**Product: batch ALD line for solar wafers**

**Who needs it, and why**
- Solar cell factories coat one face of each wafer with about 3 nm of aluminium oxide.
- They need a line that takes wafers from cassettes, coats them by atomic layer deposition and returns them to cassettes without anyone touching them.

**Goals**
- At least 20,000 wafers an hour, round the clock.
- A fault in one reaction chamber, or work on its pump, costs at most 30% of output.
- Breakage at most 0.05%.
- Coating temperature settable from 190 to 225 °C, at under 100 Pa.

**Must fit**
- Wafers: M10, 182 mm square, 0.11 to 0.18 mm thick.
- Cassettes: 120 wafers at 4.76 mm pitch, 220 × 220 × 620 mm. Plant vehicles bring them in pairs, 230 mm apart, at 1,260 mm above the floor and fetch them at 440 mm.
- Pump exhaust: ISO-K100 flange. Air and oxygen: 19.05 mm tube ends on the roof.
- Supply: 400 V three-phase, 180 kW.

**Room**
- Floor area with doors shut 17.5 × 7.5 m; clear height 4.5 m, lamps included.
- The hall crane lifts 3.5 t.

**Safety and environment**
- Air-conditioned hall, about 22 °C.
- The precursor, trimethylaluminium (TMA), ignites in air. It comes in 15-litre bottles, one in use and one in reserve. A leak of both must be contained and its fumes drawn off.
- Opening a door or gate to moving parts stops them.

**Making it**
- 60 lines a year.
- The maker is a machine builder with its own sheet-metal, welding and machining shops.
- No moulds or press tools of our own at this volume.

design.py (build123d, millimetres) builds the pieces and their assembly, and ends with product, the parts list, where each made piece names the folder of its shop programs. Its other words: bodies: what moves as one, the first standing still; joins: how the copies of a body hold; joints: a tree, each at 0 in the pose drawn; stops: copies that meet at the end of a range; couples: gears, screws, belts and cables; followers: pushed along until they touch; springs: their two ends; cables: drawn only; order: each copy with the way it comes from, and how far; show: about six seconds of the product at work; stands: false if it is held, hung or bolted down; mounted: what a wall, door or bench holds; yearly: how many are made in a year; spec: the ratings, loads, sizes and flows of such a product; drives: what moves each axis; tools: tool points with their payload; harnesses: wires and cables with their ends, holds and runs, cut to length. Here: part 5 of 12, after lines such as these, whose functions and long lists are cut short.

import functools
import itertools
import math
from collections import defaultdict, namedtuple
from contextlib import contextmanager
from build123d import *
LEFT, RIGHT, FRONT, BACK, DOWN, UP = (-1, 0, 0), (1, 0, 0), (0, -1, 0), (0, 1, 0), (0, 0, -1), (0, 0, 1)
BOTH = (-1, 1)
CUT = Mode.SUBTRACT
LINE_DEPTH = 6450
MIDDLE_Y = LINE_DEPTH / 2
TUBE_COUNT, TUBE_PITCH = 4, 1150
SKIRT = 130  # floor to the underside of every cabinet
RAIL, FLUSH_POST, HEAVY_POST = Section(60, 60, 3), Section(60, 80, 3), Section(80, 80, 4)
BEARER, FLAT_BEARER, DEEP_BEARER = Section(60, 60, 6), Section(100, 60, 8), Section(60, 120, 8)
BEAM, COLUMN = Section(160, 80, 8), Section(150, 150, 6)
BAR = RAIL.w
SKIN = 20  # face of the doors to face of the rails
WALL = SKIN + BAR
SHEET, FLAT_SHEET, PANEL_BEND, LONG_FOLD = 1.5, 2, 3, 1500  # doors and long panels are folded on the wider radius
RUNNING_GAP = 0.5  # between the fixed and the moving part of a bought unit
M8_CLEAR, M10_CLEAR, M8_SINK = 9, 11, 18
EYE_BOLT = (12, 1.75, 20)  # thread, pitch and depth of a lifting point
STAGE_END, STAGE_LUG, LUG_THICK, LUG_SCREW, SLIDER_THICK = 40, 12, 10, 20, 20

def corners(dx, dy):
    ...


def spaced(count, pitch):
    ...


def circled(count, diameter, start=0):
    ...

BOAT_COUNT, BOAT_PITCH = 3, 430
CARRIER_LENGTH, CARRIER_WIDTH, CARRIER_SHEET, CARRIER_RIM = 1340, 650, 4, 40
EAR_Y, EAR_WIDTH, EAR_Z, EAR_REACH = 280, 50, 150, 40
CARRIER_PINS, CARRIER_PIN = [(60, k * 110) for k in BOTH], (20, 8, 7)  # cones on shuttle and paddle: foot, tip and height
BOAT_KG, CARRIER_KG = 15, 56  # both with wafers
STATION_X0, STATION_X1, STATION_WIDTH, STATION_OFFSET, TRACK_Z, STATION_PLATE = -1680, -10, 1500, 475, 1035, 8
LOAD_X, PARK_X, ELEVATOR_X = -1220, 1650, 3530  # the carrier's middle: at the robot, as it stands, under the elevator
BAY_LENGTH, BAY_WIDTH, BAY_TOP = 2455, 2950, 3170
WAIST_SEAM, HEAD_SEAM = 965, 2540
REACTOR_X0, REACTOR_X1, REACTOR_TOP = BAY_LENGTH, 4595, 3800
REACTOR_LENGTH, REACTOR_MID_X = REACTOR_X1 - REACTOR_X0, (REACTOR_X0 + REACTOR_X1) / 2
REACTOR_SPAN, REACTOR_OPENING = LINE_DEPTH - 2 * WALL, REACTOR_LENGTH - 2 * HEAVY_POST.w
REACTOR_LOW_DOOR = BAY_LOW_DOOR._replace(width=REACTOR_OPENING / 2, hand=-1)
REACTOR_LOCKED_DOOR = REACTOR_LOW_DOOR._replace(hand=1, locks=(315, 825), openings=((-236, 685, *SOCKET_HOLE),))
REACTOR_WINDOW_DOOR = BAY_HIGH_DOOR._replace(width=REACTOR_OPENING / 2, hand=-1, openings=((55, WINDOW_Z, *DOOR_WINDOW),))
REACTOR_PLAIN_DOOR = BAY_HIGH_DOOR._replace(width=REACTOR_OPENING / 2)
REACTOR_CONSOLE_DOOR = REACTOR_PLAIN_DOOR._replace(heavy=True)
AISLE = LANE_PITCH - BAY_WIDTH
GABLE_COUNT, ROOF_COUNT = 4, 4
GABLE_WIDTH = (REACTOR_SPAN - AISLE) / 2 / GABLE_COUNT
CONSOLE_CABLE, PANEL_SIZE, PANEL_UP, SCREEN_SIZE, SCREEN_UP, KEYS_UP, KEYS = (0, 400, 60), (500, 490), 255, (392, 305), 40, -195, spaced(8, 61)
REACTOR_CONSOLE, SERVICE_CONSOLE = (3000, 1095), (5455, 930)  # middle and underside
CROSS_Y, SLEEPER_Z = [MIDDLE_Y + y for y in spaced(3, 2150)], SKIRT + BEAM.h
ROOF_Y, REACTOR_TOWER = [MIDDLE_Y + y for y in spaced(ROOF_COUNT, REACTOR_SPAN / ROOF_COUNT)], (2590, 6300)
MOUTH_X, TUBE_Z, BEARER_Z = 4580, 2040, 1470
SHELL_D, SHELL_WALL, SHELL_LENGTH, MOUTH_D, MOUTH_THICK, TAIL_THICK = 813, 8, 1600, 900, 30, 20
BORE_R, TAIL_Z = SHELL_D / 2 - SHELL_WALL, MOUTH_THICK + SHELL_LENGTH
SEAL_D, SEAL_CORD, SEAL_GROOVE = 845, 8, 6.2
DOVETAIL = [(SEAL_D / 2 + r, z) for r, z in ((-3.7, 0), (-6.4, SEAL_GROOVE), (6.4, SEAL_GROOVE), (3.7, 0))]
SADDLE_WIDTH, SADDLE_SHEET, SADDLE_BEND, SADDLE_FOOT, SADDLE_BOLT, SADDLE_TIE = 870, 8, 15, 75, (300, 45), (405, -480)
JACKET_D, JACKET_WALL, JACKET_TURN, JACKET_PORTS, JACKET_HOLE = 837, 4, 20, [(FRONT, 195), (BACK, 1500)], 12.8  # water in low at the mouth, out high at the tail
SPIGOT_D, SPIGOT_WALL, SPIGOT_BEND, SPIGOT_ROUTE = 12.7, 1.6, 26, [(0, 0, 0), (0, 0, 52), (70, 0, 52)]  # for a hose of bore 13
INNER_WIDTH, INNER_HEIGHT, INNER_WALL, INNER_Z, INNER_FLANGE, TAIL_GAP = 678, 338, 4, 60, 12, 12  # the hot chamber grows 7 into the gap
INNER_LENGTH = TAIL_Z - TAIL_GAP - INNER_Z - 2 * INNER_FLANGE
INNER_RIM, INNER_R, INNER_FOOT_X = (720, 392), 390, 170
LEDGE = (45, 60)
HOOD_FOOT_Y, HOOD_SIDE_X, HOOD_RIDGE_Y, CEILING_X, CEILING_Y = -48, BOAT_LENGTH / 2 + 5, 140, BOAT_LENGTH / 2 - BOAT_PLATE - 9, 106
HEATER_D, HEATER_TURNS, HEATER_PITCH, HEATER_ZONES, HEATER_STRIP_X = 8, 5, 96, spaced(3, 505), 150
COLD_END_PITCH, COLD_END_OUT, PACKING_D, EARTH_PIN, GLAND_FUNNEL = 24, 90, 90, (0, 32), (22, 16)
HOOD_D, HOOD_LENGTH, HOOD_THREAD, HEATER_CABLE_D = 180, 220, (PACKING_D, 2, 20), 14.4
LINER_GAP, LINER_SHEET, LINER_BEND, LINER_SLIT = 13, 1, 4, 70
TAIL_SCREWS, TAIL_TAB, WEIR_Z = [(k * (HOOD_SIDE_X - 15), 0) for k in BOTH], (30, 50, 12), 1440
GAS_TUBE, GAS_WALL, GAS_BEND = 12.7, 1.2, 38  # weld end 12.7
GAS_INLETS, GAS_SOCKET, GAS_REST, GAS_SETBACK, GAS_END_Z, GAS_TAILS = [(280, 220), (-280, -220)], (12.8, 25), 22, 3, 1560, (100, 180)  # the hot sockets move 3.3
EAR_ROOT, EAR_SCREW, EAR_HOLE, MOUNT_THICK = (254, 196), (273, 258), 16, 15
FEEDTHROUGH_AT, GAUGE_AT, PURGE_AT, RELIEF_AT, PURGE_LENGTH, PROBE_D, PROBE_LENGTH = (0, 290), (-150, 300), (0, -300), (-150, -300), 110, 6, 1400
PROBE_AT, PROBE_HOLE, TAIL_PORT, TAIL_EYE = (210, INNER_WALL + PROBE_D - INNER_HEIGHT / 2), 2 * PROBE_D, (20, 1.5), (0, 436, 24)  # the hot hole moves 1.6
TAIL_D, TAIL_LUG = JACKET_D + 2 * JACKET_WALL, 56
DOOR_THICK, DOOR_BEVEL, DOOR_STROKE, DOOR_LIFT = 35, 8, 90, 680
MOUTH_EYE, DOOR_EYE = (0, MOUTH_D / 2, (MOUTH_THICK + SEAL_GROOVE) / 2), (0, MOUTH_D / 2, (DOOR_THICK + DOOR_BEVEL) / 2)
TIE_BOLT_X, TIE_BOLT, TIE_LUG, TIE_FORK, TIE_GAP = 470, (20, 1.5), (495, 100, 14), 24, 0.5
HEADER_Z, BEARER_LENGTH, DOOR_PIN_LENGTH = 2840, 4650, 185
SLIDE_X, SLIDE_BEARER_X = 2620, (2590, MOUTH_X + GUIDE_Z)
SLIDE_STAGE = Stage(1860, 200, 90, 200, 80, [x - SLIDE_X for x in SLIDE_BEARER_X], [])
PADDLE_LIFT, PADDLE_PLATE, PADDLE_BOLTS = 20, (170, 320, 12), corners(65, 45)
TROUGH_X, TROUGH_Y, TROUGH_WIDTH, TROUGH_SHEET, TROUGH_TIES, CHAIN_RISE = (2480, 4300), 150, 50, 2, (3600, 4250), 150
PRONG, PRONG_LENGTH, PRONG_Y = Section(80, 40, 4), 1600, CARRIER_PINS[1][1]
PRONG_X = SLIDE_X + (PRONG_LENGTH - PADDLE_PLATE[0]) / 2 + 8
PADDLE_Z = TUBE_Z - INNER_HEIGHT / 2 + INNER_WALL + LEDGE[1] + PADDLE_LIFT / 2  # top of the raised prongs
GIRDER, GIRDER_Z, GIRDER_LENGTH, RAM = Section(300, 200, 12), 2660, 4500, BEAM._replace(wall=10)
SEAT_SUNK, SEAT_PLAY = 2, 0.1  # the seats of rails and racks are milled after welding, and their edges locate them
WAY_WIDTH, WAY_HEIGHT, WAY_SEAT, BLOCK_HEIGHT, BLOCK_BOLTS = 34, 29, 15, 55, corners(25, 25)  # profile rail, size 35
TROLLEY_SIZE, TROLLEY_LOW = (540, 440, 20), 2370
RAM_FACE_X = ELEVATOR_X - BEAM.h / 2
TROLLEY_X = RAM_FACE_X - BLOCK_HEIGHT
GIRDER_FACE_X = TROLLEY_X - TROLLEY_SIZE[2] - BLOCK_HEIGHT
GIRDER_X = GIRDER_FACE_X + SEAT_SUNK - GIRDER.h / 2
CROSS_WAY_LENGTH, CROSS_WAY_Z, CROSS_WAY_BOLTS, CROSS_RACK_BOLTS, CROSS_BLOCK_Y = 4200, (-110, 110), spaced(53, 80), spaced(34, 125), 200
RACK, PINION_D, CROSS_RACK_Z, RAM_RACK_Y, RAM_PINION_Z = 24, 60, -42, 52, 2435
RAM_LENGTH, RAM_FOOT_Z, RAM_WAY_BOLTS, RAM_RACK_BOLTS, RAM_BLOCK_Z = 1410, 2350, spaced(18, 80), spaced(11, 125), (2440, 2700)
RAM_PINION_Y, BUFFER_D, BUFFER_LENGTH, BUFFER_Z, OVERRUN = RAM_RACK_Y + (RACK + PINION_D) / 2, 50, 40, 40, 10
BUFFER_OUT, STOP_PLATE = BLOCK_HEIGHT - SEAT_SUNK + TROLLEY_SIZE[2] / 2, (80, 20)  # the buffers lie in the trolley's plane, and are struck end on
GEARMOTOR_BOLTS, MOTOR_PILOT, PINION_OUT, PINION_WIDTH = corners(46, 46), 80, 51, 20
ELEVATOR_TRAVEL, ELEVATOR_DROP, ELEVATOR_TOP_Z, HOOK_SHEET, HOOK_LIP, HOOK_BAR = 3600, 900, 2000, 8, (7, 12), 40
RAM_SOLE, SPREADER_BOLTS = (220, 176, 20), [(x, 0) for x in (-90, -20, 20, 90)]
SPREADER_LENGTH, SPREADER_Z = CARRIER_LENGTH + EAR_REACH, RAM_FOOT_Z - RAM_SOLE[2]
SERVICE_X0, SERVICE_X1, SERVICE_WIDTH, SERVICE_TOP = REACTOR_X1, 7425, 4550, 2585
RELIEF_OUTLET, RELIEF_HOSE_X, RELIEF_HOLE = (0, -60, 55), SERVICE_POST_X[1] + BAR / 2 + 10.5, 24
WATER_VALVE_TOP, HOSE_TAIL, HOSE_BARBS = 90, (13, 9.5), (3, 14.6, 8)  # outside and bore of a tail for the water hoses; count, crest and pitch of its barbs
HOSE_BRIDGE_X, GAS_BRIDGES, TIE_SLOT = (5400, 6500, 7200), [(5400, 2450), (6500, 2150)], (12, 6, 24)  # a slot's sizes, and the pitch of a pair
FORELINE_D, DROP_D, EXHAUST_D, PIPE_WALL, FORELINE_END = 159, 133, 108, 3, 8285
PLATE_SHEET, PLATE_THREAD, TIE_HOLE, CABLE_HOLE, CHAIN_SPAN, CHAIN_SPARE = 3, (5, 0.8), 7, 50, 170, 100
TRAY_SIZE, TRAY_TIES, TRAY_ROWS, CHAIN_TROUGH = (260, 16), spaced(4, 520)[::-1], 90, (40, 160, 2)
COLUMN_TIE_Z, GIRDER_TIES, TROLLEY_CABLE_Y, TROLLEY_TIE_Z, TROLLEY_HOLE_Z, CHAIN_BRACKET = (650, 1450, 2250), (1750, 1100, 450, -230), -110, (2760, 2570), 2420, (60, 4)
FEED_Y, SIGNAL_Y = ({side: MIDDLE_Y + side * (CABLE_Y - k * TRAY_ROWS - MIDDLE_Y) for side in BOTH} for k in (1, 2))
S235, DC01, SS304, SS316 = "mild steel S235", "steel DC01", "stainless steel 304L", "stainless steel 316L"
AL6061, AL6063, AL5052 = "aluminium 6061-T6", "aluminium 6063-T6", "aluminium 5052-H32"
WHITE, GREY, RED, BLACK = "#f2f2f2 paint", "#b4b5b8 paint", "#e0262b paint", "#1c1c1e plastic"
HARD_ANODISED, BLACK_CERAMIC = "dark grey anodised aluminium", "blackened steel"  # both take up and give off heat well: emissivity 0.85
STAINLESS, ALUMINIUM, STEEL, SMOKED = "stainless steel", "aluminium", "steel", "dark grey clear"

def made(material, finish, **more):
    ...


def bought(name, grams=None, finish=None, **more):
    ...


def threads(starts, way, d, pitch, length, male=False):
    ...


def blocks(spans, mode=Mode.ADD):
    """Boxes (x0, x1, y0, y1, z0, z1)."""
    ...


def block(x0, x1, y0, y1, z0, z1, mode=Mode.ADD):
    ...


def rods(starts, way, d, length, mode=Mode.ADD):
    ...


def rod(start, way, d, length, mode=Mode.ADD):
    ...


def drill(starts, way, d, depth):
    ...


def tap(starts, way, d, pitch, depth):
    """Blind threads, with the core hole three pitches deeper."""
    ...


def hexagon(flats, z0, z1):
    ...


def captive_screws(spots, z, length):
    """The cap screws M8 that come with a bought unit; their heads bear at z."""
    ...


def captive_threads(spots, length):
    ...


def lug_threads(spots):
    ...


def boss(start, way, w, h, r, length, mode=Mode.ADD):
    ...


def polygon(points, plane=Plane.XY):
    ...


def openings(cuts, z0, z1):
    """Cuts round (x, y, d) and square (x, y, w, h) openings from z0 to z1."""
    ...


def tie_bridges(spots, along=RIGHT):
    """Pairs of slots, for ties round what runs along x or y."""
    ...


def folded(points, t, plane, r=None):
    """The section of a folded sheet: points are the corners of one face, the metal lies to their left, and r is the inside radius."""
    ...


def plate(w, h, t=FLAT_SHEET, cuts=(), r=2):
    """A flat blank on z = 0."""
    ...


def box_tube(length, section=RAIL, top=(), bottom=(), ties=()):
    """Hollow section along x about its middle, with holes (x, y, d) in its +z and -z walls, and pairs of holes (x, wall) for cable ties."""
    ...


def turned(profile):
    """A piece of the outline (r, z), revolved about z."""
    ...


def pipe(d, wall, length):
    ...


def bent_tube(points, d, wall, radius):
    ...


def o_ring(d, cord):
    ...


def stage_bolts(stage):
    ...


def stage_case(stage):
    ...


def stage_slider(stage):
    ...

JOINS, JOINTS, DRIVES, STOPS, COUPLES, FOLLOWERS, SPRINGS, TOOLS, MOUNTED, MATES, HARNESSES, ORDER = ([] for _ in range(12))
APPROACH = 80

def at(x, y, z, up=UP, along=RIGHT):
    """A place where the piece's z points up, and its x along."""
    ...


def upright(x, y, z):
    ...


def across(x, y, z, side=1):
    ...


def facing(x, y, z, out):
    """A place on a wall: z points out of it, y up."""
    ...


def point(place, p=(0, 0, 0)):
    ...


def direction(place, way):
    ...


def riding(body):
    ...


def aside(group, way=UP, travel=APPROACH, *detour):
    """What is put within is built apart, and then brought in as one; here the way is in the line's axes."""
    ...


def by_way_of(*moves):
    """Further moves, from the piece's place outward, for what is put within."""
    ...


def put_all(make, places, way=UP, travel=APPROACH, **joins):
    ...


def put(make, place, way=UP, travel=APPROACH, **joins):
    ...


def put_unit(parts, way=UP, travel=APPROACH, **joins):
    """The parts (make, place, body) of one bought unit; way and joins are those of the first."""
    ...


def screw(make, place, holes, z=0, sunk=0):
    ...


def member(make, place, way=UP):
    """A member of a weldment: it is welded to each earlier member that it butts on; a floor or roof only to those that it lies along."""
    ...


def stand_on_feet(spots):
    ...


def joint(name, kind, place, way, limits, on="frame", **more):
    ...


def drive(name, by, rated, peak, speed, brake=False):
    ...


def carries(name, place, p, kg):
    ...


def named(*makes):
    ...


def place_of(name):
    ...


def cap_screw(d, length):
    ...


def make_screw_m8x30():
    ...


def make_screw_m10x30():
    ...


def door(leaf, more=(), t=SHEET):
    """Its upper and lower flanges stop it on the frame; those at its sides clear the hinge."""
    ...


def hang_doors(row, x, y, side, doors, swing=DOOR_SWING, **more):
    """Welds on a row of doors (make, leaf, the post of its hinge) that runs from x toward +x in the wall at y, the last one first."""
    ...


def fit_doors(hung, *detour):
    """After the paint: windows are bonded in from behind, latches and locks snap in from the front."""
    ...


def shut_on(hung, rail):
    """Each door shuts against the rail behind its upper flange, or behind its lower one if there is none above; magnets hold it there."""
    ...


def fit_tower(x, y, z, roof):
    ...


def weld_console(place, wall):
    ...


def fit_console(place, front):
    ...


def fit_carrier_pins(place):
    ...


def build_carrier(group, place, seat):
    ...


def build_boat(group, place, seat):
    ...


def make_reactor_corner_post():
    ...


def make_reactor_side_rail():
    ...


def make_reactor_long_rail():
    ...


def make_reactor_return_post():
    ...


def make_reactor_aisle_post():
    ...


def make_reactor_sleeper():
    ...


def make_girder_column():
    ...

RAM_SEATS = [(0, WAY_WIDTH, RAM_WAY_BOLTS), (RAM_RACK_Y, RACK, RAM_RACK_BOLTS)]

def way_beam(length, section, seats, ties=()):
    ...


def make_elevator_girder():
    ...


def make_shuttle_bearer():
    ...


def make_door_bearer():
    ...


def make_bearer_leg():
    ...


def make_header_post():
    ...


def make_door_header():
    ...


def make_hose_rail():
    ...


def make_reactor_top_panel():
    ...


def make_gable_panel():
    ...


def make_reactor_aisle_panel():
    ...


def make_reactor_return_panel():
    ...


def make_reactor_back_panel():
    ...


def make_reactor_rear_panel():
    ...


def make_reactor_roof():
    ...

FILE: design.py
@made(DC01, WHITE)
def make_reactor_locked_door():
    return door(REACTOR_LOCKED_DOOR)


@made(DC01, WHITE)
def make_reactor_low_door():
    return door(REACTOR_LOW_DOOR)

@made(DC01, WHITE)
def make_reactor_console_door():
    x = REACTOR_CONSOLE[0] - REACTOR_MID_X + REACTOR_OPENING / 4
    return door(REACTOR_CONSOLE_DOOR, [(x, REACTOR_CONSOLE[1] + CONSOLE_CABLE[1] - (WAIST_SEAM + HEAD_SEAM) / 2, CONSOLE_CABLE[2])])


@made(DC01, WHITE)
def make_reactor_window_door():
    return door(REACTOR_WINDOW_DOOR)


@made(DC01, WHITE)
def make_reactor_plain_door():
    return door(REACTOR_PLAIN_DOOR)


def weld_reactor_frame():
    mid_z, low, top = (SKIRT + REACTOR_TOP) / 2, SKIRT + BAR / 2, REACTOR_TOP - BAR / 2
    rail_x = {i: REACTOR_MID_X + i * (REACTOR_OPENING + BAR) / 2 for i in BOTH}
    post, rail = {}, {}
    member(make_reactor_sleeper, at(REACTOR_MID_X, CROSS_Y[1], SLEEPER_Z - BEAM.h / 2))
    for i in BOTH:
        member(make_reactor_long_rail, across(rail_x[i], MIDDLE_Y, low))
        for k in BOTH:
            corner = REACTOR_MID_X + i * (REACTOR_LENGTH - WALL) / 2, MIDDLE_Y + k * (LINE_DEPTH - WALL) / 2
            post[i, k] = member(make_reactor_corner_post, at(*corner, mid_z, (0, -k, 0), UP), RIGHT)
    for k in BOTH:
        member(make_reactor_sleeper, at(REACTOR_MID_X, CROSS_Y[1 + k], SLEEPER_Z - BEAM.h / 2))
        member(make_girder_column, upright(GIRDER_X, CROSS_Y[1 + k], (SLEEPER_Z + GIRDER_Z - GIRDER.w / 2) / 2), RIGHT)
        member(make_reactor_return_post, upright(rail_x[1], MIDDLE_Y + k * SERVICE_WIDTH / 2, mid_z - SKIN / 2), RIGHT)
        for z in (low, HEAD_SEAM, top):
            sill = (k, z) == (-1, low)  # turned over, for the lower doors' interlock
            place = at(REACTOR_MID_X, MIDDLE_Y + k * (REACTOR_SPAN + BAR) / 2, z, DOWN if sill else UP)
            rail[k, z] = member(make_reactor_side_rail, place, DOWN if sill else UP)
    stand_on_feet([(x, y) for x in rail_x.values() for y in (WALL + BAR / 2, *CROSS_Y, LINE_DEPTH - WALL - BAR / 2)])
    put_all(make_cable_tray, [Pos(REACTOR_MID_X, y, SKIRT + BAR + TRAY_SIZE[1]) for y in FEED_Y.values()], weld=named(make_reactor_long_rail))
    member(make_shuttle_bearer, across(GIRDER_X, MIDDLE_Y, TRACK_Z - BAR / 2))
    member(make_elevator_girder, at(GIRDER_X, MIDDLE_Y, GIRDER_Z, RIGHT, BACK))
    for x in SLIDE_BEARER_X:
        for y in CROSS_Y:
            member(make_bearer_leg, upright(x, y, (SLEEPER_Z + BEARER_Z - FLAT_BEARER.h) / 2), RIGHT)
        member(make_door_bearer, across(x, MIDDLE_Y, BEARER_Z - FLAT_BEARER.h / 2))
    for y in spaced(3, (BEARER_LENGTH - BAR) / 2):
        member(make_header_post, upright(SLIDE_BEARER_X[1], MIDDLE_Y + y, (BEARER_Z + HEADER_Z) / 2), RIGHT)
    header = member(make_door_header, across(SLIDE_BEARER_X[1], MIDDLE_Y, HEADER_Z + FLAT_BEARER.h / 2))
    put(make_hose_rail, Pos(SLIDE_BEARER_X[1] - FLAT_BEARER.w / 2, MIDDLE_Y, HEADER_Z + FLAT_BEARER.h + FLAT_SHEET), LEFT, weld=header)
    post["aisle"] = member(make_reactor_aisle_post, upright(REACTOR_X0 + SHEET + BAR / 2, MIDDLE_Y, (low + BAY_TOP) / 2), RIGHT)
    rail["gable"] = member(make_reactor_long_rail, across(rail_x[-1], MIDDLE_Y, BAY_TOP))
    for x in rail_x.values():
        member(make_reactor_long_rail, across(x, MIDDLE_Y, top - SKIN))
    return post, rail


def build_reactor_cabinet():
    mid_z, door_x = (SKIRT + REACTOR_TOP) / 2, REACTOR_X0 + HEAVY_POST.w
    with aside("reactor cabinet", LEFT, 400):
        post, rail = weld_reactor_frame()
        for k in BOTH:
            for x in spaced(2, REACTOR_OPENING / 2):
                put(make_reactor_top_panel, facing(REACTOR_MID_X + x, MIDDLE_Y + k * LINE_DEPTH / 2, (HEAD_SEAM + REACTOR_TOP) / 2, (0, k, 0)), weld=rail[k, HEAD_SEAM])
            gables = [facing(REACTOR_X0, MIDDLE_Y + k * (AISLE / 2 + (n + 0.5) * GABLE_WIDTH), (BAY_TOP + REACTOR_TOP) / 2, LEFT) for n in range(GABLE_COUNT)]
            put_all(make_gable_panel, gables, weld=rail["gable"])
            put(make_reactor_return_panel, facing(REACTOR_X1 - SKIN, MIDDLE_Y + k * (REACTOR_SPAN + SERVICE_WIDTH) / 4, mid_z, RIGHT),
                weld=named(make_reactor_return_post)[k > 0])
        put(make_reactor_back_panel, facing(REACTOR_X1 - SKIN, MIDDLE_Y, (SERVICE_TOP + REACTOR_TOP) / 2, RIGHT), weld=named(make_reactor_return_post))
        put_all(make_reactor_aisle_panel, [facing(REACTOR_X0, MIDDLE_Y, mid_z + z, LEFT) for z in spaced(2, (REACTOR_TOP - SKIRT) / 2)], weld=post["aisle"])
        put(make_reactor_rear_panel, facing(REACTOR_MID_X, LINE_DEPTH, (SKIRT + WAIST_SEAM) / 2, BACK), weld=[post[i, 1] for i in BOTH])
        rows = [("upper", -1, (make_reactor_console_door, REACTOR_CONSOLE_DOOR), (make_reactor_window_door, REACTOR_WINDOW_DOOR)),
                ("lower", -1, (make_reactor_locked_door, REACTOR_LOCKED_DOOR), (make_reactor_low_door, REACTOR_LOW_DOOR)),
                ("rear", 1, (make_reactor_window_door, REACTOR_WINDOW_DOOR), (make_reactor_plain_door, REACTOR_PLAIN_DOOR))]
        doors = []
        for row, side, *pair in rows:
            doors += hang_doors(f"reactor {row}", door_x, MIDDLE_Y + side * LINE_DEPTH / 2, side, [(*d, post[i, side]) for d, i in zip(pair, BOTH)])
        with riding(doors[0].body):
            console = facing(REACTOR_CONSOLE[0], 0, REACTOR_CONSOLE[1], FRONT)
            fit_console(console, weld_console(console, doors[0].name))
        for seat in ((-1, SKIRT + BAR / 2), (-1, HEAD_SEAM), (1, HEAD_SEAM)):
            fit_interlocks(rail[seat], [REACTOR_MID_X])
        shut_on(doors, make_reactor_side_rail)
        fit_doors(doors)


def close_reactor_roof():
    rails = named(make_reactor_long_rail)[-2:]
    fit_tower(*REACTOR_TOWER, REACTOR_TOP, put_all(make_reactor_roof, [Pos(REACTOR_MID_X, y, REACTOR_TOP) for y in ROOF_Y], rests=rails)[-1])


# ======== Boat elevator. Its pieces lie with z away from the face that they are screwed to.

PROFILE_RAIL = "profile rail 35, cut to length, with two blocks and its screws M8 at pitch 80"
RACK_SET = "rack and pinion, module 2, 30 teeth, cut to length, with its screws M8 at pitch 125"
GEARMOTOR = "servo motor 1.5 kW with encoder and 8 N m brake, on a planetary gearbox 20 with captive screws M8"


def counterbored(xs):
    drill([(x, 0, WAY_SEAT) for x in xs], UP, 14, 20)
    captive_screws([(x, 0) for x in xs], WAY_SEAT, 25)


def way_threads(xs):
    return captive_threads([(x, 0) for x in xs], 25 - WAY_SEAT)


def profile_rail(length, bolts):
    with BuildPart() as rail:
        block(-length / 2, length / 2, -WAY_WIDTH / 2, WAY_WIDTH / 2, 0, WAY_HEIGHT)
        blocks([(-length / 2, length / 2, k * WAY_WIDTH / 2, k * (WAY_WIDTH / 2 - 4), 12, 22) for k in BOTH], CUT)
        counterbored(bolts)
    return rail.part


def rack(length, bolts):
    with BuildPart() as bar:  # drawn to its pitch line
        block(-length / 2, length / 2, -RACK / 2, RACK / 2, 0, RACK)
        counterbored(bolts)
    return bar.part


def keyed_shaft(z0, z1, d=25, mode=Mode.ADD):
    rod((0, 0, z0), UP, d, z1 - z0, mode)
    block(-4, 4, 0, 15.5, PINION_OUT, z1, mode)


BLOCK_THREADS = threads([(x, y, BLOCK_HEIGHT) for x, y in BLOCK_BOLTS], DOWN, 8, 1.25, 13)


@bought(PROFILE_RAIL, 27_200, STEEL, threads=way_threads(CROSS_WAY_BOLTS))
def make_cross_rail():
    return profile_rail(CROSS_WAY_LENGTH, CROSS_WAY_BOLTS)


@bought(PROFILE_RAIL, 1500, STEEL, threads=BLOCK_THREADS)
def make_rail_block():
    with BuildPart() as carriage:
        blocks([(-40, 40, -35, 35, 8, BLOCK_HEIGHT), (-56, 56, -33, 33, 9, BLOCK_HEIGHT - 6)])
        block(-56, 56, -WAY_WIDTH / 2 - 0.1, WAY_WIDTH / 2 + 0.1, 0, WAY_HEIGHT + 0.1, CUT)
        blocks([(-56, 56, k * (WAY_WIDTH / 2 + 1), k * (WAY_WIDTH / 2 - 3.9), 12.1, 21.9) for k in BOTH])
        drill([(x, y, BLOCK_HEIGHT) for x, y in BLOCK_BOLTS], DOWN, 8, 13)
    return carriage.part


@bought(PROFILE_RAIL, 8650, STEEL, threads=way_threads(RAM_WAY_BOLTS))
def make_ram_rail():
    return profile_rail(RAM_LENGTH - 20, RAM_WAY_BOLTS)


@bought(RACK_SET, 17_950, STEEL, threads=way_threads(CROSS_RACK_BOLTS))
def make_cross_rack():
    return rack(CROSS_WAY_LENGTH, CROSS_RACK_BOLTS)


@bought(RACK_SET, 350, STEEL)
def make_elevator_pinion():
    with BuildPart() as wheel:
        rod((0, 0, PINION_OUT), UP, PINION_D - 2 * RUNNING_GAP, PINION_WIDTH)
        keyed_shaft(PINION_OUT, PINION_OUT + PINION_WIDTH, 24.96, CUT)
    return wheel.part


@bought(RACK_SET, 5750, STEEL, threads=way_threads(RAM_RACK_BOLTS))
def make_ram_rack():
    return rack(RAM_LENGTH - 20, RAM_RACK_BOLTS)


@bought(GEARMOTOR, 12_500, "#2a2a2e paint", threads=threads([(*p, 0) for p in GEARMOTOR_BOLTS], UP, 8, 1.25, 15, male=True))
def make_elevator_motor():
    with BuildPart() as motor:
        boss((0, 0, 0), DOWN, 115, 115, 10, LUG_THICK)
        add([at(*p, -LUG_THICK, DOWN) * cap_screw(8, 25) for p in GEARMOTOR_BOLTS])
        add(turned([(0, -130), (50, -130), (50, 0), (MOTOR_PILOT / 2 - 0.05, 0), (MOTOR_PILOT / 2 - 0.05, 45), (12.7, 45), (12.7, 19), (0, 19)]))
        boss((0, 0, -130), DOWN, 100, 100, 30, 170)
        rod((0, 0, -300), DOWN, 80, 35)
    return motor.part


@bought(GEARMOTOR, 200, STEEL)
def make_elevator_motor_shaft():
    with BuildPart() as shaft:
        keyed_shaft(19 + RUNNING_GAP, PINION_OUT + PINION_WIDTH)
    return shaft.part


@bought("stop buffer 50 x 40, polyurethane with a steel striking face, 12 kN, M8 stud", 160, BLACK, threads=threads([(0, 0, 0)], DOWN, 8, 1.25, 12, male=True))
def make_elevator_buffer():
    return turned([(0, -12), (4, -12), (4, 0), (BUFFER_D / 2, 0), (BUFFER_D / 2, BUFFER_LENGTH), (0, BUFFER_LENGTH)])


def stop_plate(width, foot):
    """Origin on its buffer's axis; it reaches so far toward -y."""
    with BuildPart() as stop:
        boss((0, (BUFFER_D / 2 - foot) / 2, 0), DOWN, width, foot + BUFFER_D / 2, 2, STOP_PLATE[1])
        drill([(0, 0)], DOWN, 8, STOP_PLATE[1])
    return stop.part


@made(S235, GREY)
def make_girder_stop():
    return stop_plate(STOP_PLATE[0], BUFFER_OUT)


@made(S235, GREY)
def make_ram_cap():
    return stop_plate(RAM.w, BUFFER_OUT + RAM.h)


@made(AL6061, ALUMINIUM)
def make_elevator_trolley():
    mid = TROLLEY_LOW + TROLLEY_SIZE[1] / 2
    seats = [*((k * CROSS_BLOCK_Y, GIRDER_Z + z) for k in BOTH for z in CROSS_WAY_Z), *((0, z) for z in RAM_BLOCK_Z)]
    motors = [(-CROSS_BLOCK_Y, GIRDER_Z), (RAM_PINION_Y, RAM_PINION_Z)]
    cuts = [(y + i, z + j - mid, M8_CLEAR) for y, z in seats for i, j in BLOCK_BOLTS]
    cuts += [(y + i, z + j - mid, 8) for y, z in motors for i, j in GEARMOTOR_BOLTS]
    cuts += [(y, z - mid, M8_CLEAR) for y, z, *_ in tie_bridges([(TROLLEY_CABLE_Y, z) for z in TROLLEY_TIE_Z], BACK)]
    return plate(*TROLLEY_SIZE, [*cuts, (TROLLEY_CABLE_Y, TROLLEY_HOLE_Z - mid, CABLE_HOLE), *((y, z - mid, MOTOR_PILOT) for y, z in motors)], r=10)


@made(AL5052, ALUMINIUM)
def make_chain_bracket():
    (w, t), reach = CHAIN_BRACKET, TROLLEY_X - TROLLEY_SIZE[2] / 2 - GIRDER_X
    with BuildPart() as bracket:  # it stands on the trolley's edge; origin on top of the girder, where the chain lies
        extrude(folded([(reach, 0), (reach, CHAIN_SPAN), (-w / 2, CHAIN_SPAN)], t, Plane.XZ), w / 2, both=True)
        openings(tie_bridges([(0, 0)], BACK), CHAIN_SPAN - t, CHAIN_SPAN)
    return bracket.part


@bought("energy chain 38 x 25, radius 85, 2170 long, in a weld-on guide trough", 11_000, "zinc steel", material=DC01)
def make_elevator_chain():
    (w, h, t), length = CHAIN_TROUGH, ELEVATOR_TRAVEL / 2 + CHAIN_SPAN
    with BuildPart() as trough:  # the links, which move, are left out
        blocks([(k * w / 2, k * (w / 2 + t), -length, -TIE_SLOT[2], 0, h) for k in BOTH])
        block(-w / 2, w / 2, -length, t - length, 0, h)
    return trough.part


@made(S235, GREY)
def make_elevator_ram():
    return way_beam(RAM_LENGTH, RAM, RAM_SEATS)


@made(S235, GREY)
def make_ram_sole():
    return plate(*RAM_SOLE, [(*p, 10) for p in SPREADER_BOLTS], r=10)


@made(S235, GREY)
def make_elevator_spreader():
    return box_tube(SPREADER_LENGTH, BEARER, *([(*p, d) for p in SPREADER_BOLTS] for d in (M10_CLEAR, 18)))  # the screws pass the lower wall, and clamp the upper


@made(S235, GREY)
def make_elevator_hook():
    seat, half, (flare, lip), bar = ELEVATOR_TOP_Z + EAR_Z - CARRIER_SHEET - SPREADER_Z, EAR_WIDTH / 2 + 1.5, HOOK_LIP, HOOK_BAR
    back, tip = half + flare + bar, -half - flare - 4
    finger = [(back, 0), (back - bar, 0), (back - bar, seat + lip), (half, seat), (-half, seat), (-half - flare, seat + lip), (tip, seat + lip), (tip, seat - bar), (back, seat - bar)]
    with BuildPart() as hook:  # its fingers slide sideways under the carrier's ears, which settle in their seats
        with BuildSketch() as outline:
            with Locations((back - bar / 2, -BAR / 2)):
                Rectangle(2 * EAR_Y + bar, BAR + 20)
            with Locations(*[(k * EAR_Y, 0) for k in BOTH]):
                Polygon(*finger, align=None)
            fillet(outline.vertices(), 1.5)
        extrude(amount=HOOK_SHEET / 2, both=True)
    return hook.part


def fit_rail(rail, place, stations, body):
    put_unit([(rail, place), *((make_rail_block, place * Pos(x, 0, 0), body) for x in stations)])


def fit_rack_drive(axis, on, place, toothed, *detour):
    name = axis + " pinion"
    with aside(axis + " drive", direction(place, DOWN), 100, *detour), riding(on):
        motor = put_unit([(make_elevator_motor, place), (make_elevator_motor_shaft, place, name)])
        with riding(name):
            gear = put(make_elevator_pinion, place, press=motor[1])
    joint(name, "hinge", Pos(point(place, (0, 0, PINION_OUT))), LEFT, None, on=on)
    COUPLES.append({"follows": name, "drive": axis, "ratio": 360 / (math.pi * PINION_D), "between": [gear, toothed], "unit": True})
    drive(axis, motor, 2900, 7000, 470, brake=True)


def build_elevator():
    """It takes a carrier from either shuttle, lifts it between two slides and sets it on a paddle."""
    travel, lift, ram_z = "elevator travel", "elevator lift", RAM_FOOT_Z + RAM_LENGTH / 2
    girder, ram = at(GIRDER_FACE_X, MIDDLE_Y, GIRDER_Z, RIGHT, BACK), at(RAM_FACE_X, MIDDLE_Y, ram_z, LEFT, UP)
    sole = Pos(ELEVATOR_X, MIDDLE_Y, SPREADER_Z)
    put(make_elevator_chain, Pos(GIRDER_X, MIDDLE_Y + GIRDER_TIES[-1], GIRDER_Z + GIRDER.w / 2), weld=named(make_elevator_girder))
    for z in CROSS_WAY_Z:
        fit_rail(make_cross_rail, girder * Pos(0, z, 0), spaced(2, 2 * CROSS_BLOCK_Y), travel)
    cross_rack = put(make_cross_rack, girder * Pos(0, CROSS_RACK_Z, 0))
    for k in BOTH:
        end = girder * at(k * ((ELEVATOR_TRAVEL + TROLLEY_SIZE[0]) / 2 + OVERRUN + BUFFER_LENGTH), BUFFER_Z, SEAT_SUNK + BUFFER_OUT, (-k, 0, 0), (0, -k, 0))
        put(make_girder_stop, end, BACK, weld=named(make_elevator_girder))
        put(make_elevator_buffer, end)
    with aside("elevator trolley", RIGHT):
        with riding(lift):
            with aside("elevator ram"):
                tube = put(make_elevator_ram, ram * Pos(0, 0, SEAT_SUNK - RAM.h / 2))
                put(make_ram_sole, sole, DOWN, weld=tube)
                cap = put(make_ram_cap, ram * at(RAM_LENGTH / 2, 0, SEAT_SUNK + BUFFER_OUT, LEFT, FRONT), DOWN, weld=tube)
            fit_rail(make_ram_rail, ram, [z - ram_z for z in RAM_BLOCK_Z], travel)
            ram_rack = put(make_ram_rack, ram * Pos(0, RAM_RACK_Y, 0))
            put(make_elevator_buffer, place_of(cap))
        with riding(travel):
            with aside("trolley weldment", LEFT):
                trolley = put(make_elevator_trolley, at(TROLLEY_X - TROLLEY_SIZE[2], MIDDLE_Y, TROLLEY_LOW + TROLLEY_SIZE[1] / 2, RIGHT, BACK))
                put(make_chain_bracket, Pos(GIRDER_X, MIDDLE_Y + GIRDER_TIES[-1], TROLLEY_LOW + TROLLEY_SIZE[1]), weld=trolley)
            screw(make_screw_m8x30, ram, [(z - ram_z + i, j) for z in RAM_BLOCK_Z for i, j in BLOCK_BOLTS], BLOCK_HEIGHT + TROLLEY_SIZE[2])
    with riding(travel):
        bolts = [(k * CROSS_BLOCK_Y + i, z + j) for k in BOTH for z in CROSS_WAY_Z for i, j in BLOCK_BOLTS]
        screw(make_screw_m8x30, girder, bolts, BLOCK_HEIGHT + TROLLEY_SIZE[2])
    fit_rack_drive(lift, travel, at(TROLLEY_X - TROLLEY_SIZE[2], MIDDLE_Y + RAM_PINION_Y, RAM_PINION_Z, RIGHT, BACK), ram_rack, (0, AISLE, 0))
    fit_rack_drive(travel, travel, at(TROLLEY_X, MIDDLE_Y - CROSS_BLOCK_Y, GIRDER_Z, LEFT, BACK), cross_rack)
    with riding(lift):
        with aside("elevator spreader", DOWN, APPROACH, (0, TUBE_PITCH, 0)):
            spreader = put(make_elevator_spreader, sole * Pos(0, 0, -BAR / 2))
            for k in BOTH:
                put(make_elevator_hook, sole * at(k * (SPREADER_LENGTH + HOOK_SHEET) / 2, 0, 0, RIGHT, BACK), (0, 0, k), weld=spreader)
        with by_way_of((0, TUBE_PITCH, 0)):
            screw(make_screw_m10x30, sole * Rot(180, 0, 0), SPREADER_BOLTS, BEARER.wall, sunk=BAR)
    joint(travel, "slide", girder, RIGHT, (-ELEVATOR_TRAVEL / 2, ELEVATOR_TRAVEL / 2))
    joint(lift, "slide", ram, RIGHT, (-ELEVATOR_DROP, 0), on=travel)
    carries(spreader, sole, (0, 0, -BAR), CARRIER_KG)


# ======== Insertion slides

SLIDE = ("twin-rail ball screw linear actuator 200, stroke 1860, lead 20, servo motor 750 W with encoder, energy chain, trough and captive screws M8, "
         "and on its slider a four-post air cylinder 80 x 20 with rod lock and two reed switches")
PADDLE_RISE = PADDLE_Z - PRONG.h - PADDLE_PLATE[2] - BEARER_Z - SLIDE_STAGE.height - SLIDER_THICK


@bought(SLIDE, 62_000, ALUMINIUM, threads=lug_threads(stage_bolts(SLIDE_STAGE)))
def make_slide_case():
    (x0, x1), (near, far), t = (x - SLIDE_X for x in TROUGH_X), (TROUGH_Y + y for y in spaced(2, TROUGH_WIDTH)), TROUGH_SHEET
    with BuildPart() as case:
        add(stage_case(SLIDE_STAGE))
        blocks([(x0, x1, SLIDE_STAGE.width / 2 - 5, far, 0, t), (x0, x1, near, near + t, 0, 25), (x0, x1, far, far - t, 0, 25)])
        openings(tie_bridges([(x - SLIDE_X, TROUGH_Y) for x in TROUGH_TIES]), 0, t)
    return case.part


@bought(SLIDE, 16_000, ALUMINIUM)
def make_paddle_cylinder():
    foot = SLIDE_STAGE.height + SLIDER_THICK
    top, shelf = PADDLE_RISE - PADDLE_LIFT - 20, CHAIN_RISE - foot
    with BuildPart() as body:
        add(Pos(0, 0, -foot) * stage_slider(SLIDE_STAGE))
        boss((0, 0, 0), UP, 170, 130, 10, top)
        block(10, 50, 0, TROUGH_Y + TROUGH_WIDTH / 2, shelf - 4, shelf)  # the chain's moving end
        openings(tie_bridges([(30, TROUGH_Y)]), shelf - 4, shelf)
        drill([(x, y, top) for x, y in corners(58, 38)], DOWN, 30.4, top - 20)
    return body.part


@bought(SLIDE, 8000, STEEL, threads=threads([(x, y, PADDLE_RISE) for x, y in PADDLE_BOLTS], DOWN, 10, 1.5, 22))
def make_paddle_cylinder_table():
    with BuildPart() as table:
        boss((0, 0, PADDLE_RISE), DOWN, 170, 130, 10, 18)
        rods([(x, y, PADDLE_RISE) for x, y in corners(58, 38)], DOWN, 30, PADDLE_RISE - PADDLE_LIFT - 25)
        drill([(x, y, PADDLE_RISE) for x, y in PADDLE_BOLTS], DOWN, 10, 22)
    return table.part


@made(SS304, STAINLESS)
def make_paddle_plate():
    return plate(*PADDLE_PLATE, [(x, y, M10_CLEAR) for x, y in PADDLE_BOLTS], r=6)


@made(SS304, STAINLESS)
def make_paddle_prong():
    return box_tube(PRONG_LENGTH, PRONG, top=[(ELEVATOR_X + CARRIER_PINS[0][0] - PRONG_X, 0, 8)])


def build_slide(number, y, loaded):
    """The paddle carries the carrier into the open tube, sets it down on the ledges and comes out beneath it."""
    slide, lift = f"slide {number}", f"paddle {number}"
    stage = Pos(SLIDE_X, y, BEARER_Z)
    seat = stage * Pos(0, 0, SLIDE_STAGE.height + SLIDER_THICK)
    with by_way_of((-2500, 0, 0)):
        parts = put_unit([(make_slide_case, stage), (make_paddle_cylinder, seat, slide), (make_paddle_cylinder_table, seat, lift)], travel=12)
    drive(slide, parts[:2], 680, 2000, 300)
    drive(lift, parts[1:], 2500, 3000, 20, brake=True)
    with riding(lift):
        with aside(lift + " weldment"):
            root = put(make_paddle_plate, seat * Pos(0, 0, PADDLE_RISE))
            prongs = put_all(make_paddle_prong, [Pos(PRONG_X, y + k * PRONG_Y, PADDLE_Z - PRONG.h / 2) for k in BOTH], weld=root)
        screw(make_screw_m10x30, seat, PADDLE_BOLTS, PADDLE_RISE + PADDLE_PLATE[2])
        fit_carrier_pins(Pos(ELEVATOR_X, y, PADDLE_Z))
        if loaded:
            carrier = build_carrier("paddle carrier", Pos(ELEVATOR_X, y, PADDLE_Z), prongs)
            for k, x in enumerate(spaced(BOAT_COUNT, BOAT_PITCH), 1):
                build_boat(f"boat {k}", Pos(ELEVATOR_X + x, y, PADDLE_Z + CARRIER_SHEET), carrier)
    opened = {f"tube door {number}": DOOR_STROKE, f"door lift {number}": DOOR_LIFT}
    joint(slide, "slide", seat, RIGHT, (0, SLIDE_STAGE.stroke), after=opened)
    joint(lift, "slide", seat, UP, (-PADDLE_LIFT, 0), on=slide)
    carries(prongs[1], Pos(ELEVATOR_X, y, PADDLE_Z), (0, PRONG_Y, 0), CARRIER_KG)


# ======== Reactor tubes: a cooled outer vacuum chamber round a heated inner reaction chamber

@made(SS304, STAINLESS)
def make_chamber_shell():
    return pipe(SHELL_D, SHELL_WALL, SHELL_LENGTH)


def mouth_outline():
    """A disc with a lug for each tie bolt."""
    with BuildSketch() as outline:
        Circle(MOUTH_D / 2)
        Rectangle(2 * TIE_LUG[0], TIE_LUG[1])
        fillet(outline.vertices(), 20)
    return outline.face()


@made(SS304, STAINLESS, threads=threads([(k * TIE_BOLT_X, 0, 0) for k in BOTH], UP, *TIE_BOLT, TIE_LUG[2]))
def make_chamber_mouth_flange():
    with BuildPart() as flange:
        extrude(mouth_outline(), TIE_LUG[2], dir=UP)
        rod((0, 0, TIE_LUG[2]), UP, MOUTH_D, MOUTH_THICK - TIE_LUG[2])
        openings([(0, 0, 2 * BORE_R), *((k * TIE_BOLT_X, 0, TIE_BOLT[0]) for k in BOTH)], 0, MOUTH_THICK)
        add(turned(DOVETAIL), mode=CUT)
        tap([MOUTH_EYE], FRONT, *EYE_BOLT)
    return flange.part


@made(SS304, STAINLESS)
def make_inner_chamber_mount():
    with BuildPart() as mount:  # in the shell's bore: it carries the end of a gas line, and takes a screw of the inner mouth flange
        with BuildSketch():
            with Locations(EAR_ROOT):
                RectangleRounded(BORE_R, BORE_R, 6, align=(Align.MIN, Align.MIN))
            Circle(BORE_R, mode=Mode.INTERSECT)
        extrude(amount=MOUNT_THICK)
        openings([(*GAS_INLETS[0], GAS_REST), (*EAR_SCREW, 8)], 0, MOUNT_THICK)
    return mount.part


@bought("cap screw M8 x 30 with captive spring washer 24, A4, silver plated", 22, STAINLESS, material=SS316, threads=threads([(0, 0, -8)], DOWN, 8, 1.25, 20, male=True))
def make_inner_chamber_screw():
    with BuildPart() as bolt:
        rod((0, 0, 0), UP, 24, 2)
        captive_screws([(0, 0)], 2, 30)
    return bolt.part


@bought("countersunk socket screw M8 x 25, A4, silver plated", 11, STAINLESS, material=SS316, threads=threads([(0, 0, -6)], DOWN, 8, 1.25, 19, male=True))
def make_inner_tail_screw():
    with BuildPart() as bolt:
        add(turned([(0, -25), (4, -25), (4, 4 - M8_SINK / 2), (M8_SINK / 2, 0), (0, 0)]))
        extrude(polygon(circled(6, 5.8)), -3, mode=CUT)
    return bolt.part


@made(SS304, STAINLESS)
def make_chamber_tail_plate():
    with BuildPart() as tail:
        with BuildSketch() as outline:
            Circle(TAIL_D / 2)
            with Locations(TAIL_EYE[:2]):  # lifting eye
                Circle(TAIL_LUG / 2)
            fillet(outline.vertices(), TAIL_THICK)
        extrude(amount=TAIL_THICK)
        ports = [(*p, TAIL_PORT[0]) for p in (GAUGE_AT, PURGE_AT, RELIEF_AT, PROBE_AT)]
        openings([(0, 0, FORELINE_D), TAIL_EYE, (*FEEDTHROUGH_AT, PACKING_D), *((x, y, GAS_TUBE) for x, y in GAS_INLETS), *ports], 0, TAIL_THICK)
    return tail.part


@made(SS304, STAINLESS)
def make_chamber_saddle():
    foot = BEARER_Z - TUBE_Z
    with BuildPart() as saddle:
        extrude(folded([(-240, SADDLE_SHEET), (foot, SADDLE_SHEET), (foot, -SADDLE_FOOT)], SADDLE_SHEET, Plane.YZ, SADDLE_BEND), SADDLE_WIDTH / 2, both=True)
        drill([(0, 0)], UP, JACKET_D, SADDLE_SHEET)
        boss((0, foot, SADDLE_SHEET), DOWN, SLIDE_STAGE.width + 20, 2 * SLIDE_STAGE.height + 20, 10, 2 * SADDLE_FOOT, CUT)  # the slide's motor passes
        drill([(k * SADDLE_BOLT[0], foot, -SADDLE_BOLT[1]) for k in BOTH], BACK, M10_CLEAR, SADDLE_SHEET)
        openings([(SADDLE_TIE[0] + x, SADDLE_TIE[1], 10) for x in spaced(2, TIE_SLOT[2])], 0, SADDLE_SHEET)
    return saddle.part


@made(SS304, STAINLESS)
def make_water_jacket():
    with BuildPart() as jacket:  # a second wall from the mouth flange to the tail plate: the water also cools the door's seal
        add(pipe(JACKET_D, JACKET_WALL, SHELL_LENGTH))
        for way, z in JACKET_PORTS:
            drill([(0, 0, z)], way, JACKET_HOLE, JACKET_D)
    return jacket.part

def hose_barbs(tip, out):
    """They stretch a hose of bore 13, and its clip sits behind the first."""
    (count, crest, pitch), root = HOSE_BARBS, SPIGOT_D / 2 - 0.2
    teeth = [p for k in range(count) for p in ((root, -k * pitch), (crest / 2, -(k + 1) * pitch))]
    add(Plane(tip, z_dir=out).location * turned([(root - 0.5, 0), *teeth, (root - 0.5, -count * pitch)]))


@bought("weld-on hose elbow 12.7, 304L, with barbed tail for a hose of bore 13", 55, STAINLESS, material=SS304)
def make_jacket_spigot():
    with BuildPart() as spigot:
        add(bent_tube(SPIGOT_ROUTE, SPIGOT_D, SPIGOT_WALL, SPIGOT_BEND))
        hose_barbs(SPIGOT_ROUTE[-1], RIGHT)
    return spigot.part


@bought("O-ring 837 x 8, FKM", 245, "black rubber", material="rubber FKM")
def make_door_seal():
    return o_ring(SEAL_D, SEAL_CORD)


TAIL_THREAD = threads([(0, 0, 0)], DOWN, *TAIL_PORT, TAIL_THICK, male=True)


def tail_fitting(d, length):
    """A screw-in stem that seals on its shoulder, and a round head."""
    thread = TAIL_PORT[0]
    with BuildPart() as fitting:
        add(turned([(0, -TAIL_THICK), (thread / 2, -TAIL_THICK), (thread / 2, 30), (d / 2, 30), (d / 2, length), (0, length)]))
        extrude(polygon(circled(6, 1.6 * thread)), 12)
    return fitting.part


@bought("weld-in packing gland 90 for six sheaths of 8, with entry funnels, graphite packing, M90 x 2 for a hood", 2600, STAINLESS, material=SS304,
        threads=threads([(0, 0, 0)], UP, *HOOD_THREAD[:2], 35, male=True))
def make_heater_feedthrough():
    (mouth, depth), free, packed = GLAND_FUNNEL, HEATER_D / 2 + 0.5, HEATER_D / 2 + 0.05
    bore = turned([(0, -TAIL_THICK), (mouth / 2, -TAIL_THICK), (free, depth - TAIL_THICK), (free, 35), (packed, 40), (packed, 60), (0, 60)])
    with BuildPart() as gland:  # the terminals lie in air: at the working pressure 400 V would arc
        add(turned([(0, -TAIL_THICK), (PACKING_D / 2, -TAIL_THICK), (PACKING_D / 2, 35), (38, 35), (38, 42), (0, 42)]))
        hexagon(75, 42, 60)
        rod((*EARTH_PIN, 60), UP, 4, 14)  # earth stud M4
        add([Pos(x, y) * bore for x in spaced(3, COLD_END_PITCH) for y in spaced(2, COLD_END_PITCH)], mode=CUT)
    return gland.part


@bought("heater terminal hood 180 x 220, IP54, M90 x 2, with cable gland", 950, BLACK, material="PPS-GF40", threads=threads([(0, 0, 0)], UP, *HOOD_THREAD))
def make_terminal_hood():
    r, neck, bore, top = HOOD_D / 2, PACKING_D / 2, HEATER_CABLE_D / 2 + 0.3, HOOD_LENGTH
    return turned([(neck, 0), (r, 0), (r, top), (17, top), (17, top + 16), (bore, top + 16), (bore, top - 3), (r - 3, top - 3), (r - 3, 3),
                   (neck + 6, 3), (neck + 6, HOOD_THREAD[2]), (neck, HOOD_THREAD[2])])


@bought("profile thermocouple 6 x 1400, three type K junctions and a fourth for the limiter, M20 with FKM seal", 520, STAINLESS, material=SS316, threads=TAIL_THREAD)
def make_profile_thermocouple():
    with BuildPart() as probe:
        add(tail_fitting(36, 80))
        rod((0, 0, 0), DOWN, PROBE_D, PROBE_LENGTH)
    return probe.part


@bought("heated capacitance gauge 1333 Pa with atmosphere switch, 24 V, M20 with FKM seal", 950, STAINLESS, material=SS316, threads=TAIL_THREAD)
def make_vacuum_gauge():
    with BuildPart() as gauge:
        add(tail_fitting(76, 140))
        rod((0, 0, 55), LEFT, 30, 70)  # the switch ends the venting and frees the door
    return gauge.part


@bought("angle relief valve 20 mbar, bore 14, vacuum-tight, M20 with FKM seal, with a union for a hose 20 x 16", 380, STAINLESS, material=SS316, threads=TAIL_THREAD)
def make_relief_valve():
    with BuildPart() as valve:  # it blows through its hose into the extract, well under the 64 mbar that lift the door
        add(tail_fitting(50, 80))
        drill([(0, 0, -TAIL_THICK)], UP, 14, TAIL_THICK + 40)
        rod(RELIEF_OUTLET, BACK, 22, -RELIEF_OUTLET[1])
        extrude(polygon(circled(6, 34), Plane(RELIEF_OUTLET, z_dir=BACK)), 18)
    return valve.part


@bought("proportional nitrogen purge and vent valve 24 V, M20 with FKM seal", 600, STAINLESS, material=SS316, threads=TAIL_THREAD)
def make_purge_valve():
    with BuildPart() as valve:
        add(tail_fitting(44, PURGE_LENGTH))
        drill([(0, 0, PURGE_LENGTH)], DOWN, 6, PURGE_LENGTH + TAIL_THICK)
    return valve.part


def inner_outline(inset=0):
    """The corners of the room within the heater, from the top left down round the trough; the carrier stands on its two steps."""
    x, y = INNER_WIDTH / 2 - inset, INNER_HEIGHT / 2 - inset
    left = [(-x, y), (-x, LEDGE[1] - y), (LEDGE[0] - x, LEDGE[1] - y), (LEDGE[0] - x, -y)]
    return [*left, *((-u, v) for u, v in left[::-1])]


def trough_outline(inset=0):
    bends = inner_outline(inset)[1:-1]
    return [(bends[0][0], HOOD_FOOT_Y), *bends, (bends[-1][0], HOOD_FOOT_Y)]


def hood_outline():
    """The corners of its inner face, from left to right: the boats' end plates pass along its two ridges."""
    right = [(CEILING_X, CEILING_Y), (CEILING_X, HOOD_RIDGE_Y), (HOOD_SIDE_X, HOOD_RIDGE_Y), (HOOD_SIDE_X, HOOD_FOOT_Y)]
    return [*((-x, y) for x, y in right[::-1]), *right]


def inner_half(outline):
    with BuildPart() as half:
        extrude(folded(outline, INNER_WALL, Plane.XY), INNER_LENGTH, dir=UP)
    return half.part


@made(SS316, BLACK_CERAMIC)
def make_inner_chamber_trough():
    return inner_half(trough_outline())


@made(SS316, BLACK_CERAMIC)
def make_inner_chamber_hood():
    return inner_half([(-INNER_WIDTH / 2, HOOD_FOOT_Y), *hood_outline(), (INNER_WIDTH / 2, HOOD_FOOT_Y)])


def inner_flange(cuts, ears=False):
    """Its two feet stand in the outer chamber's bore, and slide there as it grows."""
    with BuildPart() as flange:
        with BuildSketch():
            Rectangle(*INNER_RIM)
            if ears:
                with Locations(*[(k * (EAR_ROOT[0] + 50), k * (INNER_RIM[1] / 2 + 42)) for k in BOTH]):
                    Rectangle(100, 120)
            Circle(INNER_R, mode=Mode.INTERSECT)
            with Locations(*[(k * INNER_FOOT_X, -BORE_R) for k in BOTH]):
                Rectangle(50, 2 * BORE_R - INNER_HEIGHT)
            Circle(BORE_R, mode=Mode.INTERSECT)
        extrude(amount=INNER_FLANGE)
        openings([*cuts], 0, INNER_FLANGE)
    return flange.part


def countersinks(spots, z, d):
    add([Pos(x, y, z) * turned([(0, 0), (d / 2, 0), (0, -d / 2)]) for x, y in spots], mode=CUT)


def half_turns(place):
    return [place, place * Rot(0, 0, 180)]


@made(SS316, STAINLESS)
def make_inner_mouth_flange():
    with BuildPart() as flange:  # its ears slip over the ends of the gas lines; two screws free the whole inner chamber
        add(inner_flange([*((*p, GAS_SOCKET[0]) for p in GAS_INLETS), *((k * EAR_SCREW[0], k * EAR_SCREW[1], EAR_HOLE) for k in BOTH)], ears=True))
        countersinks(GAS_INLETS, INNER_FLANGE, GAS_SOCKET[1])
        with BuildSketch() as opening:
            Polygon(*trough_outline(INNER_WALL), *hood_outline()[::-1], align=None)
            fillet(opening.vertices(), INNER_WALL)
        extrude(amount=INNER_FLANGE, mode=CUT)
    return flange.part


@made(SS316, STAINLESS)
def make_inner_tail_flange():
    with BuildPart() as flange:  # it comes off with the liner, and the heater then slides off the chamber
        add(inner_flange([(0, 0, FORELINE_D - 2 * PIPE_WALL), (*PROBE_AT, PROBE_HOLE), *((*p, M8_CLEAR) for p in TAIL_SCREWS)]))
        countersinks(TAIL_SCREWS, INNER_FLANGE, M8_SINK)
    return flange.part


@made(SS316, STAINLESS)
def make_inner_tail_tab():
    return plate(*TAIL_TAB, [(0, 0, 8)])


@made(SS316, STAINLESS)
def make_trough_weir():
    w, h = INNER_WIDTH - 2 * (INNER_WALL + LEDGE[0]), LEDGE[1] - 4
    with BuildPart() as weir:  # beyond the paddle's tips it shuts the gas's way under the carrier
        with BuildSketch():
            RectangleRounded(w, h, INNER_WALL + 1, align=(Align.CENTER, Align.MIN))
            with Locations((PROBE_AT[0], 0)):
                Circle(2 * PROBE_D, mode=CUT)
        extrude(amount=INNER_WALL)
    return weir.part


@made(SS304, "chrome")
def make_radiation_liner():
    x, y = (side / 2 + LINER_GAP + LINER_SHEET for side in (INNER_WIDTH, INNER_HEIGHT))
    with BuildPart() as half:  # two close round the heater; the gas lines run outside, next to the cooled shell
        extrude(folded([(0, -y), (x, -y), (x, y), (LINER_SLIT / 2, y)], LINER_SHEET, Plane.XY, LINER_BEND), INNER_LENGTH / 2, both=True)
    return half.part
